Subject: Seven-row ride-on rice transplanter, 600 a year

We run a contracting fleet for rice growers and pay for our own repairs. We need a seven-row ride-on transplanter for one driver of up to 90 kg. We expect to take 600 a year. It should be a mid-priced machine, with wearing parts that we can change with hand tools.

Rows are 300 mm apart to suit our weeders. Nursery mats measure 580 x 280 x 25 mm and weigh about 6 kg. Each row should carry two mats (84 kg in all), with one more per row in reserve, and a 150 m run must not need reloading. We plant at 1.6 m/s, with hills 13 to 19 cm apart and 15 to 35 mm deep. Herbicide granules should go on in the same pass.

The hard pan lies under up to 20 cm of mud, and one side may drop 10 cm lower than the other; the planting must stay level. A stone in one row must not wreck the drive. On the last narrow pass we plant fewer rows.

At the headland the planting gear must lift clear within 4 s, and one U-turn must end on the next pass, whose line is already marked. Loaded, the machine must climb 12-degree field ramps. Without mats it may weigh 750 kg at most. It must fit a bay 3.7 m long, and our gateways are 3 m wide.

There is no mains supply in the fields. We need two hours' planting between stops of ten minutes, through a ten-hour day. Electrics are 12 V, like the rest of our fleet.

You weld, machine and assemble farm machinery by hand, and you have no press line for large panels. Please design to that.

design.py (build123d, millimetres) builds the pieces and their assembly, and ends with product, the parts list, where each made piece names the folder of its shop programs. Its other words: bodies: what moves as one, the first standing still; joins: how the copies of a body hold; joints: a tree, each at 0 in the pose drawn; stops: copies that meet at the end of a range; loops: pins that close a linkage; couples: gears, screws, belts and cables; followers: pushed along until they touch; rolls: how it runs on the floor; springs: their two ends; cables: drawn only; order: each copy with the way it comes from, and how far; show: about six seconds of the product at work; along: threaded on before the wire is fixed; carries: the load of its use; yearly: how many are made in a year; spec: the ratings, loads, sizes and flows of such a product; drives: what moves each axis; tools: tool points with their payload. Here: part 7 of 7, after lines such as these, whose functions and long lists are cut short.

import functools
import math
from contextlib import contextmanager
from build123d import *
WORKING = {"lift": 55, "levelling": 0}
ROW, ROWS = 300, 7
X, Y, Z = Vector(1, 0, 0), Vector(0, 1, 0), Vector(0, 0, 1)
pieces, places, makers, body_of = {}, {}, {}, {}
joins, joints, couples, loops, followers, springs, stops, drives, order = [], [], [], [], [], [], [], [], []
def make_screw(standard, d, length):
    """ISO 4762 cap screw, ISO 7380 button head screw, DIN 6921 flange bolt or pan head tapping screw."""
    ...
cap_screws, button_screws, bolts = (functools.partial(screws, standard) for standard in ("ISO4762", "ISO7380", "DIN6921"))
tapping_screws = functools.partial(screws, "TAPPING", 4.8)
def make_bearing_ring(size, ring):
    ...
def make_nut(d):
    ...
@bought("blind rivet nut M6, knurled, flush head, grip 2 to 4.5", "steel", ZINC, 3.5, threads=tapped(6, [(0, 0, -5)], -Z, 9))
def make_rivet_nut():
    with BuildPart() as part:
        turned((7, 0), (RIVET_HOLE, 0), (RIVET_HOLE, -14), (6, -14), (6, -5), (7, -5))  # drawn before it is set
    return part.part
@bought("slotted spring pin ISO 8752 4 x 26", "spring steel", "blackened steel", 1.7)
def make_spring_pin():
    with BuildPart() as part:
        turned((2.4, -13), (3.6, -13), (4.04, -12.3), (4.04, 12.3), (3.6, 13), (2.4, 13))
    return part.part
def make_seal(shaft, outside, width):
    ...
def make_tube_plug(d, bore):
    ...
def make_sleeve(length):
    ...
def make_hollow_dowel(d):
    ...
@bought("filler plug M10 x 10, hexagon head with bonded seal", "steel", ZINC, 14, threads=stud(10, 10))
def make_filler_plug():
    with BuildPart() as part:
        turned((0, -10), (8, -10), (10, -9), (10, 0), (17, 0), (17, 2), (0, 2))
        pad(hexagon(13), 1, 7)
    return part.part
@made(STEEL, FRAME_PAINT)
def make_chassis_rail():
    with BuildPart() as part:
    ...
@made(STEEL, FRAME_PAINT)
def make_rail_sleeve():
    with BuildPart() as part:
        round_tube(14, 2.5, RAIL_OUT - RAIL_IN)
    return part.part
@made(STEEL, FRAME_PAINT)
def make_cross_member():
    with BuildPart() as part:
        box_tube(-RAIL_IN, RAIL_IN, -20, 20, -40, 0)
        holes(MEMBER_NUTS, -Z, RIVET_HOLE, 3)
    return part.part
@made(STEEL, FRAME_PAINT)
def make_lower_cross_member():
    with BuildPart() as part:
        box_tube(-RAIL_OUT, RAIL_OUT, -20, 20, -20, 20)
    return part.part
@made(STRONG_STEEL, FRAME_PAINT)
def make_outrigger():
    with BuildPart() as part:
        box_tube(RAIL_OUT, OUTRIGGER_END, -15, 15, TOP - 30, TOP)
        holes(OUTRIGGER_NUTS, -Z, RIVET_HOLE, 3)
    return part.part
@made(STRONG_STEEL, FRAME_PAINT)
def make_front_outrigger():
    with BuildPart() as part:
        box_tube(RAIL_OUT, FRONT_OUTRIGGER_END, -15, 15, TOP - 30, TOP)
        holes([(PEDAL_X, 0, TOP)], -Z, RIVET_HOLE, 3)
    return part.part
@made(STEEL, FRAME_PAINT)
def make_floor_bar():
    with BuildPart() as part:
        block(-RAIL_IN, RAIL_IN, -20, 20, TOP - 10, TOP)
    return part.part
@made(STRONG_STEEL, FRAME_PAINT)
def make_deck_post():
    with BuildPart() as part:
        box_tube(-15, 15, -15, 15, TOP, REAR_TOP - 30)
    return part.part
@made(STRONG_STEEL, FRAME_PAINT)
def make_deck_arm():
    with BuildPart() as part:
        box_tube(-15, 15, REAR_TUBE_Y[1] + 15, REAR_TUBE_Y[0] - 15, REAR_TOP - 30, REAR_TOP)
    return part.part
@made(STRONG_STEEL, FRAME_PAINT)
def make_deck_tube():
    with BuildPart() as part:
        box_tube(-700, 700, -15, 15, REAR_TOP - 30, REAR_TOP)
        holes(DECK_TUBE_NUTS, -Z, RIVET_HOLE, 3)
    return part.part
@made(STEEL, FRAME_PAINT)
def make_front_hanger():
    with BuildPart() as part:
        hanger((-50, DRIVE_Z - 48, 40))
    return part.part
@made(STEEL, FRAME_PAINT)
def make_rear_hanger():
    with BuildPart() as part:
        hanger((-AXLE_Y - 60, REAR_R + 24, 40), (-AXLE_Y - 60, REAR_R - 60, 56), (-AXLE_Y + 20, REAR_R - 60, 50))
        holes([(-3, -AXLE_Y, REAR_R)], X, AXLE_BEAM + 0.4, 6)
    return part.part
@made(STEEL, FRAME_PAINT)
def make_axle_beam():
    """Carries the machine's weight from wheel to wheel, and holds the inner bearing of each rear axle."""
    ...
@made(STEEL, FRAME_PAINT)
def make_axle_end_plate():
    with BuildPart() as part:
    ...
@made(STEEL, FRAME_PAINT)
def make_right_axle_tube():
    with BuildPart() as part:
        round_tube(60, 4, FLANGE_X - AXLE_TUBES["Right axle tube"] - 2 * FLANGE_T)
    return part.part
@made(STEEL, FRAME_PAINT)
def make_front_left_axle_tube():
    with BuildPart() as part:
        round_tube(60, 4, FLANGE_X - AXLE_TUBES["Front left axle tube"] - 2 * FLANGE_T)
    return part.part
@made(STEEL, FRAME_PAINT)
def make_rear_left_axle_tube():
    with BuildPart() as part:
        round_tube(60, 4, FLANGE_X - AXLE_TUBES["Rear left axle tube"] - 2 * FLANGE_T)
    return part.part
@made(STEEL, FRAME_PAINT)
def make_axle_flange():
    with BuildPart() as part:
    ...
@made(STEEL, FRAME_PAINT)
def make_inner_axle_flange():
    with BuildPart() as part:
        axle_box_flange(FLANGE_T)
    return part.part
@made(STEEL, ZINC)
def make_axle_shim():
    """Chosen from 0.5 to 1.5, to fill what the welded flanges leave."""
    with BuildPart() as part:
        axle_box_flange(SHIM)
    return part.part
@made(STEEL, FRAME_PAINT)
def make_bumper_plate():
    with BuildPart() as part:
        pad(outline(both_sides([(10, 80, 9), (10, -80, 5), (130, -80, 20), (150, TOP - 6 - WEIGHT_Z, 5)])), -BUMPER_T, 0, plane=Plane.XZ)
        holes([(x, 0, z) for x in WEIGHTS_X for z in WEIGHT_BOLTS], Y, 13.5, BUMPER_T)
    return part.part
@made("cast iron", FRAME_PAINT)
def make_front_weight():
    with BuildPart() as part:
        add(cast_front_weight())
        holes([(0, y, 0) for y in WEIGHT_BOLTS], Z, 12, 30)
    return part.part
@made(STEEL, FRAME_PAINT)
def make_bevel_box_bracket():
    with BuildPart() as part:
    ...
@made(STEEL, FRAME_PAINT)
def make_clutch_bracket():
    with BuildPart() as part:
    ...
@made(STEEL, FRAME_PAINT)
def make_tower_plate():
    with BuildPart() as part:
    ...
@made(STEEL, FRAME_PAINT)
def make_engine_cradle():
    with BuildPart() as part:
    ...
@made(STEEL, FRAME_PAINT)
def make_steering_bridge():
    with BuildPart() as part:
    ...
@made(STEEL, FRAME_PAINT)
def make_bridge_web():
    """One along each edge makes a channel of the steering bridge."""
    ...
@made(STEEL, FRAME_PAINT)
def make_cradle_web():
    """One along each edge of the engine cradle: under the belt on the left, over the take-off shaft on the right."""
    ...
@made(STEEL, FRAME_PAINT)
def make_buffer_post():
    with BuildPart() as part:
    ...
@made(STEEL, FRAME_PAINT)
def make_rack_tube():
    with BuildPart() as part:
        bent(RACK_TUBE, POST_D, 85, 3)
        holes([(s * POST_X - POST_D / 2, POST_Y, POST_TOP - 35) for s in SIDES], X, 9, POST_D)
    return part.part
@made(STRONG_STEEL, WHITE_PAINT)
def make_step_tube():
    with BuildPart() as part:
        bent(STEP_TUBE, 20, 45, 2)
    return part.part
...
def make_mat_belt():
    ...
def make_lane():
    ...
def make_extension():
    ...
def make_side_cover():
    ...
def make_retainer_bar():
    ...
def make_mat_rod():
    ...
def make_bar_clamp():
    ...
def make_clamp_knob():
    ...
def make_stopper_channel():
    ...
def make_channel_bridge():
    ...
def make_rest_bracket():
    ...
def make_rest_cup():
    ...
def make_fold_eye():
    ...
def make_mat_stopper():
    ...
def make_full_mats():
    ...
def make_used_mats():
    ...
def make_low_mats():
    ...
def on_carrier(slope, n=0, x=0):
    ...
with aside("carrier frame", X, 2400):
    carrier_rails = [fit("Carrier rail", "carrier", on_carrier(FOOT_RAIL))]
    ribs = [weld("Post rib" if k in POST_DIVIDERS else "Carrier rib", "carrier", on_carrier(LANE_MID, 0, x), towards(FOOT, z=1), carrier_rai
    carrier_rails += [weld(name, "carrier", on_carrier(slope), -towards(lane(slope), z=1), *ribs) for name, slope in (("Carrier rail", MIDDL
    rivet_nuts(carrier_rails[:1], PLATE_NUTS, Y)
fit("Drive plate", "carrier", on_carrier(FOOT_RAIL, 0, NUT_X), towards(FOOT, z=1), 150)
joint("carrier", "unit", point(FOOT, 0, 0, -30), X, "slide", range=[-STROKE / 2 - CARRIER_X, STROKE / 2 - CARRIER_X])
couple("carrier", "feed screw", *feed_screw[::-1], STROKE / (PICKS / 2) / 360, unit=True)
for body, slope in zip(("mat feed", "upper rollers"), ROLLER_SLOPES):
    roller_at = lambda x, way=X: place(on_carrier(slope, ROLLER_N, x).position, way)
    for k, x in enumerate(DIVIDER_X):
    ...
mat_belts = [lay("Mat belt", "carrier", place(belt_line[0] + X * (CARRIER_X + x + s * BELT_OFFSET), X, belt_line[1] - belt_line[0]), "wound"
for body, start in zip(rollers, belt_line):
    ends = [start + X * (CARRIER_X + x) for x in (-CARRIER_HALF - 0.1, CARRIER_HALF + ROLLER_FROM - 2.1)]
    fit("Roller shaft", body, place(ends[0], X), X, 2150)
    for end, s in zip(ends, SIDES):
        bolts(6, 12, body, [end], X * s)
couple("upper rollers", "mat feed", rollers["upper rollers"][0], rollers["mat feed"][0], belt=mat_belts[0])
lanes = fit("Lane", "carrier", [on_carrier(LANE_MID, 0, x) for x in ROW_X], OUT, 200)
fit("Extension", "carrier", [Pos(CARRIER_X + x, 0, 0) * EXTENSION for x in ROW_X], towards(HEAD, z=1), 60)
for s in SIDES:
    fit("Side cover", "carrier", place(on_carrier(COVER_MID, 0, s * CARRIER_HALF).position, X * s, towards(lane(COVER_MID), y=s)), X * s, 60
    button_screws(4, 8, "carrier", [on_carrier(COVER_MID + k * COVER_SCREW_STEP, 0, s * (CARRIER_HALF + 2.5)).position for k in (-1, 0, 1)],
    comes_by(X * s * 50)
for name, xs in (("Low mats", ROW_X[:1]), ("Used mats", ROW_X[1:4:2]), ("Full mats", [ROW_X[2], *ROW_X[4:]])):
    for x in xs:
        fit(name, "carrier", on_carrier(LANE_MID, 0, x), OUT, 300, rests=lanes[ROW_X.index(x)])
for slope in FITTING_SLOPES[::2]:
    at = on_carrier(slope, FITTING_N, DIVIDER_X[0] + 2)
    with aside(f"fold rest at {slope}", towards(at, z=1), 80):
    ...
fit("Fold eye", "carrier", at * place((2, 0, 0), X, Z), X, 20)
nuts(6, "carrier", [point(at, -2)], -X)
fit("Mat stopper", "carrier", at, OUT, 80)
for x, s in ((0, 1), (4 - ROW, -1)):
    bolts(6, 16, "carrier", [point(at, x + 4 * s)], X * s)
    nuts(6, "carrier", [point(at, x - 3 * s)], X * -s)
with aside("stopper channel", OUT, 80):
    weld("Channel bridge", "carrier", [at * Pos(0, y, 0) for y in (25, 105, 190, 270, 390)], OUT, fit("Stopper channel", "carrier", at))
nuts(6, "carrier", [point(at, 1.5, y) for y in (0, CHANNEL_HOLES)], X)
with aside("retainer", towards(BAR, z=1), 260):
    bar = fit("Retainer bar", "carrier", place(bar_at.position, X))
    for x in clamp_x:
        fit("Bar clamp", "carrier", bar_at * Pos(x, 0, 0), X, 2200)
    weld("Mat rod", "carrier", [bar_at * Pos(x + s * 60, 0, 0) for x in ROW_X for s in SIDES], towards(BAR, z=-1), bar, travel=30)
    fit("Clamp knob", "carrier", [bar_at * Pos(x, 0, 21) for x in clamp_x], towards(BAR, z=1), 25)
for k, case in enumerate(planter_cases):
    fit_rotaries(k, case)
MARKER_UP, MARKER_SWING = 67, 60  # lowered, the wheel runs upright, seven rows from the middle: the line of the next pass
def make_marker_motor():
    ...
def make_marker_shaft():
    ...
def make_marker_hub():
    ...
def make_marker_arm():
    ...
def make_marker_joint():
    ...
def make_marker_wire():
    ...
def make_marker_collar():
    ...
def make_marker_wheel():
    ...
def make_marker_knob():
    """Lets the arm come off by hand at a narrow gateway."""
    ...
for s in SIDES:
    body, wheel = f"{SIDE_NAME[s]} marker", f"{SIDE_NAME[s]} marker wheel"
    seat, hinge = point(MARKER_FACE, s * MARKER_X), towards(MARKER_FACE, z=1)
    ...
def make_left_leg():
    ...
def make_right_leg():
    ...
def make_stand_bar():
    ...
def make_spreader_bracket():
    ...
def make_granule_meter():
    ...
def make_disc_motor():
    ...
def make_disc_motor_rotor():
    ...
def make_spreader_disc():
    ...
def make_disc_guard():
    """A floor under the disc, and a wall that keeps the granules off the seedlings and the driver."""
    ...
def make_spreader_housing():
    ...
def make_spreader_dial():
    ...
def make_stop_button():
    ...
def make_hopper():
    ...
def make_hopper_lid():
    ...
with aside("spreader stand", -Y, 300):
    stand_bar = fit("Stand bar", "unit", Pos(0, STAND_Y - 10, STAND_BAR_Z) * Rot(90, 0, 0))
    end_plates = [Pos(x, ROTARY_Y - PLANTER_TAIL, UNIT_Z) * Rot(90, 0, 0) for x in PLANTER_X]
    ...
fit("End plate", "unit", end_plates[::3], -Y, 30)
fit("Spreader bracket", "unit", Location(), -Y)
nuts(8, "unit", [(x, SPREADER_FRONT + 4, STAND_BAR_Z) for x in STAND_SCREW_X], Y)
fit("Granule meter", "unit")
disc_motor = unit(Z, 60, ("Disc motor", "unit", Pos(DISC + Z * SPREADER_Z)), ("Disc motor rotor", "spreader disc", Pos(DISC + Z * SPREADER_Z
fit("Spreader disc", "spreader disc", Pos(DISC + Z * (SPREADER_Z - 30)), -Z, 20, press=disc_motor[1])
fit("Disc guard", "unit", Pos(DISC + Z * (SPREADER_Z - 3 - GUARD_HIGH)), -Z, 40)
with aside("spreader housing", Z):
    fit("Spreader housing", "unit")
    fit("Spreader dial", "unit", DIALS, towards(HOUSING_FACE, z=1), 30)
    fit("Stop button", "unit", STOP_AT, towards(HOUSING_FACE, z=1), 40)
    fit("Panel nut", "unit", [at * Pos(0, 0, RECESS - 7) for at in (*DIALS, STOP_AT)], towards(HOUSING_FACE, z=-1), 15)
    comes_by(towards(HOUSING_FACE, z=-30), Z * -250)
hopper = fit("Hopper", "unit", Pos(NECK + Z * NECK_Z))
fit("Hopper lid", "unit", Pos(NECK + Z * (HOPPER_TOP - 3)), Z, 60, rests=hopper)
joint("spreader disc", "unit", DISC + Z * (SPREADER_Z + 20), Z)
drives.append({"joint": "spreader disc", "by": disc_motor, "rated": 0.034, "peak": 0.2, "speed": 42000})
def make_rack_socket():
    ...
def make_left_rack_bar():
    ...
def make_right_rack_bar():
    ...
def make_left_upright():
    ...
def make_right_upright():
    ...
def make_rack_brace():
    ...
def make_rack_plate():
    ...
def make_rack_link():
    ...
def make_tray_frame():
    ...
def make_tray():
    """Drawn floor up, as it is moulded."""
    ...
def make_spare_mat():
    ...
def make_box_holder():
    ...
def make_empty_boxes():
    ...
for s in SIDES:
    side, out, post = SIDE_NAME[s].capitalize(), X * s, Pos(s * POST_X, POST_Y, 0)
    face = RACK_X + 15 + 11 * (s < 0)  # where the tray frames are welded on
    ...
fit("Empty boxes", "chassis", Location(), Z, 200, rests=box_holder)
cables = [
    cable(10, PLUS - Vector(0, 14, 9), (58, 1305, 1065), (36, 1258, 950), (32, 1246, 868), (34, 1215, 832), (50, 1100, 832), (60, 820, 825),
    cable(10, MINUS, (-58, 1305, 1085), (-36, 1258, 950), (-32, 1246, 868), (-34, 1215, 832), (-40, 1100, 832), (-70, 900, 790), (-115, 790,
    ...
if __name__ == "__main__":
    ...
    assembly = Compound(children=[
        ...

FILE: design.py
        *[at * make_portal_head() for at in places["Portal head"]],  # Portal head
        *[at * make_portal_input() for at in places["Portal input"]],  # Portal input
        *[at * make_portal_kingpin_shaft() for at in places["Portal kingpin shaft"]],  # Portal kingpin shaft
        places["Knuckle left"][0] * make_knuckle_left(),  # Knuckle left-1
        *[at * make_stub_axle() for at in places["Stub axle"]],  # Stub axle
        *[at * make_tie_rod() for at in places["Tie rod"]],  # Tie rod
        *[at * make_rod_end() for at in places["Rod end"]],  # Rod end
        *[at * make_ball_stud() for at in places["Ball stud"]],  # Ball stud
        *[at * make_track_nut() for at in places["Track nut"]],  # Track nut
        *[at * make_nut(12) for at in places["Lock nut M12"]],  # Lock nut M12
        *[at * make_front_spoke() for at in places["Front spoke"]],  # Front spoke
        *[at * make_front_rim() for at in places["Front rim"]],  # Front rim
        *[at * make_front_tyre() for at in places["Front tyre"]],  # Front tyre
        places["Knuckle right"][0] * make_knuckle_right(),  # Knuckle right-1
        places["Pitman arm"][0] * make_pitman_arm(),  # Pitman arm-1
        places["Lift valve"][0] * make_lift_valve(),  # Lift valve-1
        *[at * make_screw("DIN6921", 6, 20) for at in places["Flange bolt M6x20"]],  # Flange bolt M6x20
        *[at * make_lift_link() for at in places["Lift link"]],  # Lift link
        *[at * make_link_cross_tube() for at in places["Link cross tube"]],  # Link cross tube
        *[at * make_link_bush() for at in places["Link bush"]],  # Link bush
        *[at * make_link_pin() for at in places["Link pin"]],  # Link pin
        places["Lift cylinder"][0] * make_lift_cylinder(),  # Lift cylinder-1
        places["Cylinder rod"][0] * make_cylinder_rod(),  # Cylinder rod-1
        places["Roll tube"][0] * make_roll_tube(),  # Roll tube-1
        *[at * make_hitch_web() for at in places["Hitch web"]],  # Hitch web
        *[at * make_hitch_plate() for at in places["Hitch plate"]],  # Hitch plate
        places["Mast plate"][0] * make_mast_plate(),  # Mast plate-1
        places["Roll stop"][0] * make_roll_stop(),  # Roll stop-1
        *[at * make_roll_bush() for at in places["Roll bush"]],  # Roll bush
        *[at * make_cardan_yoke() for at in places["Cardan yoke"]],  # Cardan yoke
        *[at * make_cardan_cross() for at in places["Cardan cross"]],  # Cardan cross
        places["Cardan tube"][0] * make_cardan_tube(),  # Cardan tube-1
        places["Cardan slider"][0] * make_cardan_slider(),  # Cardan slider-1
        places["Fuel tank"][0] * make_fuel_tank(),  # Fuel tank-1
        *[at * make_seat_hoop() for at in places["Seat hoop"]],  # Seat hoop
        *[at * make_screw("DIN6921", 8, 50) for at in places["Flange bolt M8x50"]],  # Flange bolt M8x50
        places["Oil cooler"][0] * make_oil_cooler(),  # Oil cooler-1
        *[at * make_screw("ISO7380", 8, 20) for at in places["Button screw M8x20"]],  # Button screw M8x20
        places["Rear deck"][0] * make_rear_deck(),  # Rear deck-1
        places["Front deck"][0] * make_front_deck(),  # Front deck-1
        places["Grille left"][0] * make_grille_left(),  # Grille left-1
        places["Grille right"][0] * make_grille_right(),  # Grille right-1
        places["Engine cover"][0] * make_engine_cover(),  # Engine cover-1
        places["Seat"][0] * make_seat(),  # Seat-1
        places["Pedal"][0] * make_pedal(),  # Pedal-1
        places["Battery"][0] * make_battery(),  # Battery-1
        places["Battery fuse"][0] * make_battery_fuse(),  # Battery fuse-1
        places["Battery strap"][0] * make_battery_strap(),  # Battery strap-1
        places["Battery pad"][0] * make_battery_pad(),  # Battery pad-1
        places["Controller box"][0] * make_controller_box(),  # Controller box-1
        *[at * make_screw("TAPPING", 4.8, 13) for at in places["Tapping screw 4.8x13"]],  # Tapping screw 4.8x13
        places["Controller board"][0] * make_controller_board(),  # Controller board-1
        *[at * make_screw("ISO7380", 4, 8) for at in places["Button screw M4x8"]],  # Button screw M4x8
        places["Controller lid"][0] * make_controller_lid(),  # Controller lid-1
        places["Column shaft"][0] * make_column_shaft(),  # Column shaft-1
        places["Column tube"][0] * make_column_tube(),  # Column tube-1
        places["Column flange"][0] * make_column_flange(),  # Column flange-1
        places["Panel plate"][0] * make_panel_plate(),  # Panel plate-1
        *[at * make_screw("DIN6921", 6, 16) for at in places["Flange bolt M6x16"]],  # Flange bolt M6x16
        places["Console"][0] * make_console(),  # Console-1
        places["Choke knob"][0] * make_choke_knob(),  # Choke knob-1
        places["Panel"][0] * make_panel(),  # Panel-1
        *[at * make_hand_lever() for at in places["Hand lever"]],  # Hand lever
        *[at * make_panel_nut() for at in places["Panel nut"]],  # Panel nut
        places["Key switch"][0] * make_key_switch(),  # Key switch-1
        *[at * make_selector_switch() for at in places["Selector switch"]],  # Selector switch
        places["Float dial"][0] * make_float_dial(),  # Float dial-1
        places["Throttle control"][0] * make_throttle_control(),  # Throttle control-1
        *[at * make_sleeve(3) for at in places["Screw sleeve 3"]],  # Screw sleeve 3
        *[at * make_screw("ISO7380", 6, 10) for at in places["Button screw M6x10"]],  # Button screw M6x10
        places["Shaft bush"][0] * make_shaft_bush(),  # Shaft bush-1
        places["Steering wheel"][0] * make_steering_wheel(),  # Steering wheel-1
        places["Bonnet"][0] * make_bonnet(),  # Bonnet-1
        *[at * make_headlamp() for at in places["Headlamp"]],  # Headlamp
        places["Hood"][0] * make_hood(),  # Hood-1
        *[at * make_screw("ISO7380", 5, 16) for at in places["Button screw M5x16"]],  # Button screw M5x16
        *[at * make_nut(5) for at in places["Lock nut M5"]],  # Lock nut M5
        places["Sight tip"][0] * make_sight_tip(),  # Sight tip-1
        places["Beam"][0] * make_beam(),  # Beam-1
        places["Roll spindle"][0] * make_roll_spindle(),  # Roll spindle-1
        *[at * make_frame_plate() for at in places["Frame plate"]],  # Frame plate
        *[at * make_rotor_housing() for at in places["Rotor housing"]],  # Rotor housing
        places["Chain case tab"][0] * make_chain_case_tab(),  # Chain case tab-1
        places["Feed case tab"][0] * make_feed_case_tab(),  # Feed case tab-1
        *[at * make_slider_tube() for at in places["Slider tube"]],  # Slider tube
        *[at * make_stay() for at in places["Stay"]],  # Stay
        places["Row lever plate"][0] * make_row_lever_plate(),  # Row lever plate-1
        places["Swivel fork"][0] * make_swivel_fork(),  # Swivel fork-1
        *[at * make_lug() for at in places["Lug"]],  # Lug
        *[at * make_marker_bracket() for at in places["Marker bracket"]],  # Marker bracket
        *[at * make_rail_guard() for at in places["Rail guard"]],  # Rail guard
        places["Depth shaft"][0] * make_depth_shaft(),  # Depth shaft-1
        *[at * make_depth_lever() for at in places["Depth lever"]],  # Depth lever
        places["Depth gate"][0] * make_depth_gate(),  # Depth gate-1
        places["Depth handle"][0] * make_depth_handle(),  # Depth handle-1
        *[at * make_float_arm() for at in places["Float arm"]],  # Float arm
        places["Tube plug 30"][0] * make_tube_plug(30, 24),  # Tube plug 30-1
        places["Magnet plug"][0] * make_magnet_plug(),  # Magnet plug-1
        *[at * make_tube_plug(22, 18) for at in places["Tube plug 22"]],  # Tube plug 22
        *[at * make_screw("ISO4762", 8, 16) for at in places["Cap screw M8x16"]],  # Cap screw M8x16
        places["Junction box"][0] * make_junction_box(),  # Junction box-1
        *[at * make_row_lever() for at in places["Row lever"]],  # Row lever
        places["Roll actuator"][0] * make_roll_actuator(),  # Roll actuator-1
        places["Actuator rod"][0] * make_actuator_rod(),  # Actuator rod-1
        places["Spring rod"][0] * make_spring_rod(),  # Spring rod-1
        *[at * make_spring_seat() for at in places["Spring seat"]],  # Spring seat
        *[at * make_rod_washer() for at in places["Rod washer"]],  # Rod washer
        *[at * make_roll_spring() for at in places["Roll spring"]],  # Roll spring
        places["Swivel"][0] * make_swivel(),  # Swivel-1
        places["Flange bolt M12x330"][0] * make_screw("DIN6921", 12, 330),  # Flange bolt M12x330-1
        places["Shoulder screw"][0] * make_shoulder_screw(),  # Shoulder screw-1
        *[at * make_pivot_screw() for at in places["Pivot screw"]],  # Pivot screw
        places["Actuator cover"][0] * make_actuator_cover(),  # Actuator cover-1
        *[at * make_screw("DIN6921", 6, 12) for at in places["Flange bolt M6x12"]],  # Flange bolt M6x12
        *[at * make_balance_knob() for at in places["Balance knob"]],  # Balance knob
        *[at * make_jam_nut() for at in places["Jam nut"]],  # Jam nut
        *[at * make_balance_spring() for at in places["Balance spring"]],  # Balance spring
        places["Feed screw"][0] * make_feed_screw(),  # Feed screw-1
        places["Feed nut"][0] * make_feed_nut(),  # Feed nut-1
        *[at * make_trip_cam() for at in places["Trip cam"]],  # Trip cam
        *[at * make_feed_spacer() for at in places["Feed spacer"]],  # Feed spacer
        *[at * make_feed_bracket() for at in places["Feed bracket"]],  # Feed bracket
        *[at * make_feed_case_half() for at in places["Feed case half"]],  # Feed case half
        *[at * make_seal(30, 37, 4) for at in places["Lip seal 30x37x4"]],  # Lip seal 30x37x4
        *[at * make_rotor_sprocket() for at in places["Rotor sprocket"]],  # Rotor sprocket
        places["Feed chain"][0] * make_feed_chain(),  # Feed chain-1
        *[at * make_screw("ISO7380", 5, 12) for at in places["Button screw M5x12"]],  # Button screw M5x12
        places["Cap screw M6x8"][0] * make_screw("ISO4762", 6, 8),  # Cap screw M6x8-1
        places["Depth sensor"][0] * make_depth_sensor(),  # Depth sensor-1
        *[at * make_screw("ISO7380", 5, 10) for at in places["Button screw M5x10"]],  # Button screw M5x10
        places["Depth pin"][0] * make_depth_pin(),  # Depth pin-1
        *[at * make_float_bracket() for at in places["Float bracket"]],  # Float bracket
        *[at * make_float() for at in places["Float"]],  # Float
        *[at * make_sealed_rivet_nut() for at in places["Sealed rivet nut"]],  # Sealed rivet nut
        *[at * make_float_spring() for at in places["Float spring"]],  # Float spring
        places["Sensor magnet"][0] * make_sensor_magnet(),  # Sensor magnet-1
        places["Float sensor"][0] * make_float_sensor(),  # Float sensor-1
        places["One row float"][0] * make_one_row_float(),  # One row float-1
        *[at * make_planter_case_half() for at in places["Planter case half"]],  # Planter case half
        *[at * make_bearing_ring("round", "inner") for at in places["Round bearing inner ring"]],  # Round bearing inner ring
        *[at * make_bearing_ring("round", "outer") for at in places["Round bearing outer ring"]],  # Round bearing outer ring
        *[at * make_safety_sprocket() for at in places["Safety sprocket"]],  # Safety sprocket
        *[at * make_sprocket() for at in places["Sprocket"]],  # Sprocket
        *[at * make_planter_chain() for at in places["Planter chain"]],  # Planter chain
        *[at * make_tensioner_pin() for at in places["Tensioner pin"]],  # Tensioner pin
        *[at * make_chain_tensioner() for at in places["Chain tensioner"]],  # Chain tensioner
        *[at * make_seal(25, 38, 7) for at in places["Lip seal 25x38x7"]],  # Lip seal 25x38x7
        *[at * make_row_clutch_pin() for at in places["Row clutch pin"]],  # Row clutch pin
        *[at * make_chain_case_half() for at in places["Chain case half"]],  # Chain case half
        places["Rotor drive sprocket"][0] * make_rotor_drive_sprocket(),  # Rotor drive sprocket-1
        places["Rotor chain"][0] * make_rotor_chain(),  # Rotor chain-1
        places["Cross shaft"][0] * make_cross_shaft(),  # Cross shaft-1
        *[at * make_rotor_spacer() for at in places["Rotor spacer"]],  # Rotor spacer
        *[at * make_rotor_drum() for at in places["Rotor drum"]],  # Rotor drum
        places["Rotor shaft"][0] * make_rotor_shaft(),  # Rotor shaft-1
        *[at * make_mud_shield() for at in places["Mud shield"]],  # Mud shield
        *[at * make_slider() for at in places["Slider"]],  # Slider
        *[at * make_sleeve(18) for at in places["Screw sleeve 18"]],  # Screw sleeve 18
        *[at * make_screw("ISO7380", 6, 30) for at in places["Button screw M6x30"]],  # Button screw M6x30
        places["Guide rail"][0] * make_guide_rail(),  # Guide rail-1
        *[at * make_bite_spacer() for at in places["Bite spacer"]],  # Bite spacer
        *[at * make_carrier_rail() for at in places["Carrier rail"]],  # Carrier rail
        *[at * make_post_rib() for at in places["Post rib"]],  # Post rib
        places["Carrier rib"][0] * make_carrier_rib(),  # Carrier rib-1
        places["Top rail"][0] * make_top_rail(),  # Top rail-1
        places["Drive plate"][0] * make_drive_plate(),  # Drive plate-1
        *[at * make_roller_bush() for at in places["Roller bush"]],  # Roller bush
        *[at * make_short_bush() for at in places["Short bush"]],  # Short bush
        *[at * make_freewheel_hub() for at in places["Freewheel hub"]],  # Freewheel hub
        *[at * make_freewheel_ring() for at in places["Freewheel ring"]],  # Freewheel ring
        *[at * make_feed_lever() for at in places["Feed lever"]],  # Feed lever
        *[at * make_screw("ISO4762", 5, 12) for at in places["Cap screw M5x12"]],  # Cap screw M5x12
        *[at * make_screw("ISO4762", 4, 5) for at in places["Cap screw M4x5"]],  # Cap screw M4x5
        *[at * make_lever_spring() for at in places["Lever spring"]],  # Lever spring
        *[at * make_belt_roller() for at in places["Belt roller"]],  # Belt roller
        *[at * make_mat_belt() for at in places["Mat belt"]],  # Mat belt
        *[at * make_roller_shaft() for at in places["Roller shaft"]],  # Roller shaft
        *[at * make_lane() for at in places["Lane"]],  # Lane
        *[at * make_extension() for at in places["Extension"]],  # Extension
        *[at * make_side_cover() for at in places["Side cover"]],  # Side cover
        places["Low mats"][0] * make_low_mats(),  # Low mats-1
        *[at * make_used_mats() for at in places["Used mats"]],  # Used mats
        *[at * make_full_mats() for at in places["Full mats"]],  # Full mats
        *[at * make_rest_bracket() for at in places["Rest bracket"]],  # Rest bracket
        *[at * make_rest_cup() for at in places["Rest cup"]],  # Rest cup
        *[at * make_nut(6) for at in places["Lock nut M6"]],  # Lock nut M6
        places["Fold eye"][0] * make_fold_eye(),  # Fold eye-1
        places["Mat stopper"][0] * make_mat_stopper(),  # Mat stopper-1
        places["Stopper channel"][0] * make_stopper_channel(),  # Stopper channel-1
        *[at * make_channel_bridge() for at in places["Channel bridge"]],  # Channel bridge
        places["Retainer bar"][0] * make_retainer_bar(),  # Retainer bar-1
        *[at * make_bar_clamp() for at in places["Bar clamp"]],  # Bar clamp
        *[at * make_mat_rod() for at in places["Mat rod"]],  # Mat rod
        *[at * make_clamp_knob() for at in places["Clamp knob"]],  # Clamp knob
        *[at * make_rotary_shaft() for at in places["Rotary shaft"]],  # Rotary shaft
        *[at * make_rotary_case() for at in places["Rotary case"]],  # Rotary case
        *[at * make_gear_pin() for at in places["Gear pin"]],  # Gear pin
        *[at * make_seal(35, 42, 4) for at in places["Lip seal 35x42x4"]],  # Lip seal 35x42x4
        *[at * make_sun_gear() for at in places["Sun gear"]],  # Sun gear
        *[at * make_idler_gear() for at in places["Idler gear"]],  # Idler gear
        *[at * make_planet_gear() for at in places["Planet gear"]],  # Planet gear
        *[at * make_crank_pin() for at in places["Crank pin"]],  # Crank pin
        *[at * make_hollow_dowel(5) for at in places["Hollow dowel 7"]],  # Hollow dowel 7

        *[at * make_rotary_lid() for at in places["Rotary lid"]],  # Rotary lid
        *[at * make_arm_lid() for at in places["Arm lid"]],  # Arm lid
        *[at * make_seal(22, 28, 4) for at in places["Lip seal 22x28x4"]],  # Lip seal 22x28x4
        *[at * make_cam_left() for at in places["Cam left"]],  # Cam left
        *[at * make_arm_shaft() for at in places["Arm shaft"]],  # Arm shaft
        *[at * make_screw("ISO4762", 5, 20) for at in places["Cap screw M5x20"]],  # Cap screw M5x20
        *[at * make_arm_body_left() for at in places["Arm body left"]],  # Arm body left
        *[at * make_rod_bush() for at in places["Rod bush"]],  # Rod bush
        *[at * make_rod_cushion() for at in places["Rod cushion"]],  # Rod cushion
        *[at * make_cam_finger() for at in places["Cam finger"]],  # Cam finger
        *[at * make_finger_pin() for at in places["Finger pin"]],  # Finger pin
        *[at * make_push_rod() for at in places["Push rod"]],  # Push rod
        *[at * make_seal(8, 12, 3) for at in places["Lip seal 8x12x3"]],  # Lip seal 8x12x3
        *[at * make_push_fork() for at in places["Push fork"]],  # Push fork
        *[at * make_push_spring() for at in places["Push spring"]],  # Push spring
        *[at * make_spring_cap() for at in places["Spring cap"]],  # Spring cap
        *[at * make_claw_left() for at in places["Claw left"]],  # Claw left
        *[at * make_screw("ISO4762", 4, 45) for at in places["Cap screw M4x45"]],  # Cap screw M4x45
        *[at * make_released_push_spring() for at in places["Released push spring"]],  # Released push spring
        *[at * make_plug_guide() for at in places["Plug guide"]],  # Plug guide
        *[at * make_screw("ISO7380", 4, 10) for at in places["Button screw M4x10"]],  # Button screw M4x10
        *[at * make_cam_right() for at in places["Cam right"]],  # Cam right
        *[at * make_arm_body_right() for at in places["Arm body right"]],  # Arm body right
        *[at * make_claw_right() for at in places["Claw right"]],  # Claw right
        places["Short rotary shaft"][0] * make_short_rotary_shaft(),  # Short rotary shaft-1
        places["Blanking plug"][0] * make_blanking_plug(),  # Blanking plug-1
        *[at * make_marker_motor() for at in places["Marker motor"]],  # Marker motor
        *[at * make_marker_shaft() for at in places["Marker shaft"]],  # Marker shaft
        *[at * make_marker_hub() for at in places["Marker hub"]],  # Marker hub
        *[at * make_marker_arm() for at in places["Marker arm"]],  # Marker arm
        *[at * make_marker_joint() for at in places["Marker joint"]],  # Marker joint
        *[at * make_marker_wire() for at in places["Marker wire"]],  # Marker wire
        *[at * make_marker_collar() for at in places["Marker collar"]],  # Marker collar
        *[at * make_marker_wheel() for at in places["Marker wheel"]],  # Marker wheel
        *[at * make_marker_knob() for at in places["Marker knob"]],  # Marker knob
        places["Stand bar"][0] * make_stand_bar(),  # Stand bar-1
        places["Left leg"][0] * make_left_leg(),  # Left leg-1
        places["Right leg"][0] * make_right_leg(),  # Right leg-1
        *[at * make_end_plate() for at in places["End plate"]],  # End plate
        places["Tube plug 20"][0] * make_tube_plug(20, 16),  # Tube plug 20-1
        places["Spreader bracket"][0] * make_spreader_bracket(),  # Spreader bracket-1
        places["Granule meter"][0] * make_granule_meter(),  # Granule meter-1
        places["Disc motor"][0] * make_disc_motor(),  # Disc motor-1
        places["Disc motor rotor"][0] * make_disc_motor_rotor(),  # Disc motor rotor-1
        places["Spreader disc"][0] * make_spreader_disc(),  # Spreader disc-1
        places["Disc guard"][0] * make_disc_guard(),  # Disc guard-1
        places["Spreader housing"][0] * make_spreader_housing(),  # Spreader housing-1
        *[at * make_spreader_dial() for at in places["Spreader dial"]],  # Spreader dial
        places["Stop button"][0] * make_stop_button(),  # Stop button-1
        places["Hopper"][0] * make_hopper(),  # Hopper-1
        places["Hopper lid"][0] * make_hopper_lid(),  # Hopper lid-1
        *[at * make_rack_socket() for at in places["Rack socket"]],  # Rack socket
        places["Left rack bar"][0] * make_left_rack_bar(),  # Left rack bar-1
        *[at * make_left_upright() for at in places["Left upright"]],  # Left upright
        *[at * make_rack_brace() for at in places["Rack brace"]],  # Rack brace
        places["Box holder"][0] * make_box_holder(),  # Box holder-1
        places["Rack plate"][0] * make_rack_plate(),  # Rack plate-1
        *[at * make_rack_link() for at in places["Rack link"]],  # Rack link
        *[at * make_tray_frame() for at in places["Tray frame"]],  # Tray frame
        *[at * make_tube_plug(16, 12) for at in places["Tube plug 16"]],  # Tube plug 16
        *[at * make_screw("DIN6921", 8, 60) for at in places["Flange bolt M8x60"]],  # Flange bolt M8x60
        *[at * make_tray() for at in places["Tray"]],  # Tray
        *[at * make_screw("ISO7380", 5, 25) for at in places["Button screw M5x25"]],  # Button screw M5x25
        places["Right rack bar"][0] * make_right_rack_bar(),  # Right rack bar-1
        *[at * make_right_upright() for at in places["Right upright"]],  # Right upright
        *[at * make_spare_mat() for at in places["Spare mat"]],  # Spare mat
        places["Empty boxes"][0] * make_empty_boxes(),  # Empty boxes-1
    ])

product = {
    "name": "Seven-row ride-on rice transplanter",
    "yearly": 600,
    "pieces": pieces,
    "bodies": {body: [c for c in body_of if body_of[c] == body] for body in dict.fromkeys(body_of.values())},
    "joins": joins,
    "joints": joints,
    "couples": couples,
    "loops": loops,
    "followers": followers,
    "springs": springs,
    "stops": stops,
    "drives": drives,
    "tools": [{"on": lanes[ROWS // 2], "at": on_carrier(LANE_MID).position, "payload_kg": 84}],
    "rolls": {"along": Y, "wheels": [[wheel, tyre] for wheel, tyre in tyres.items()], "driven_by": "left rear wheel"},
    "cables": cables,
    "order": order,
    "show": [{"move": {"steering": 25}, "seconds": 0.8},
             {"move": {"steering": 0, "lift": WORKING["lift"], "left marker": MARKER_SWING}, "seconds": 1.5},
             {"move": {"left rear wheel": 135, "crankshaft": 4320, "spreader disc": 1440, "mat feed": 36, "levelling": 3}, "seconds": 4, "steady": True},
             {"move": {"levelling": 0}, "seconds": 1.2},
             {"move": {"lift": 0, "left marker": 0}, "seconds": 1.2},
             {"move": {"steering": -25, "right marker": MARKER_SWING}, "seconds": 1}],
    "carries": [{"on": ["Seat-1"], "newtons": 900}],
    "spec": {"grams": 676000, "volts": 12, "use": "vehicle, outdoor"},
}
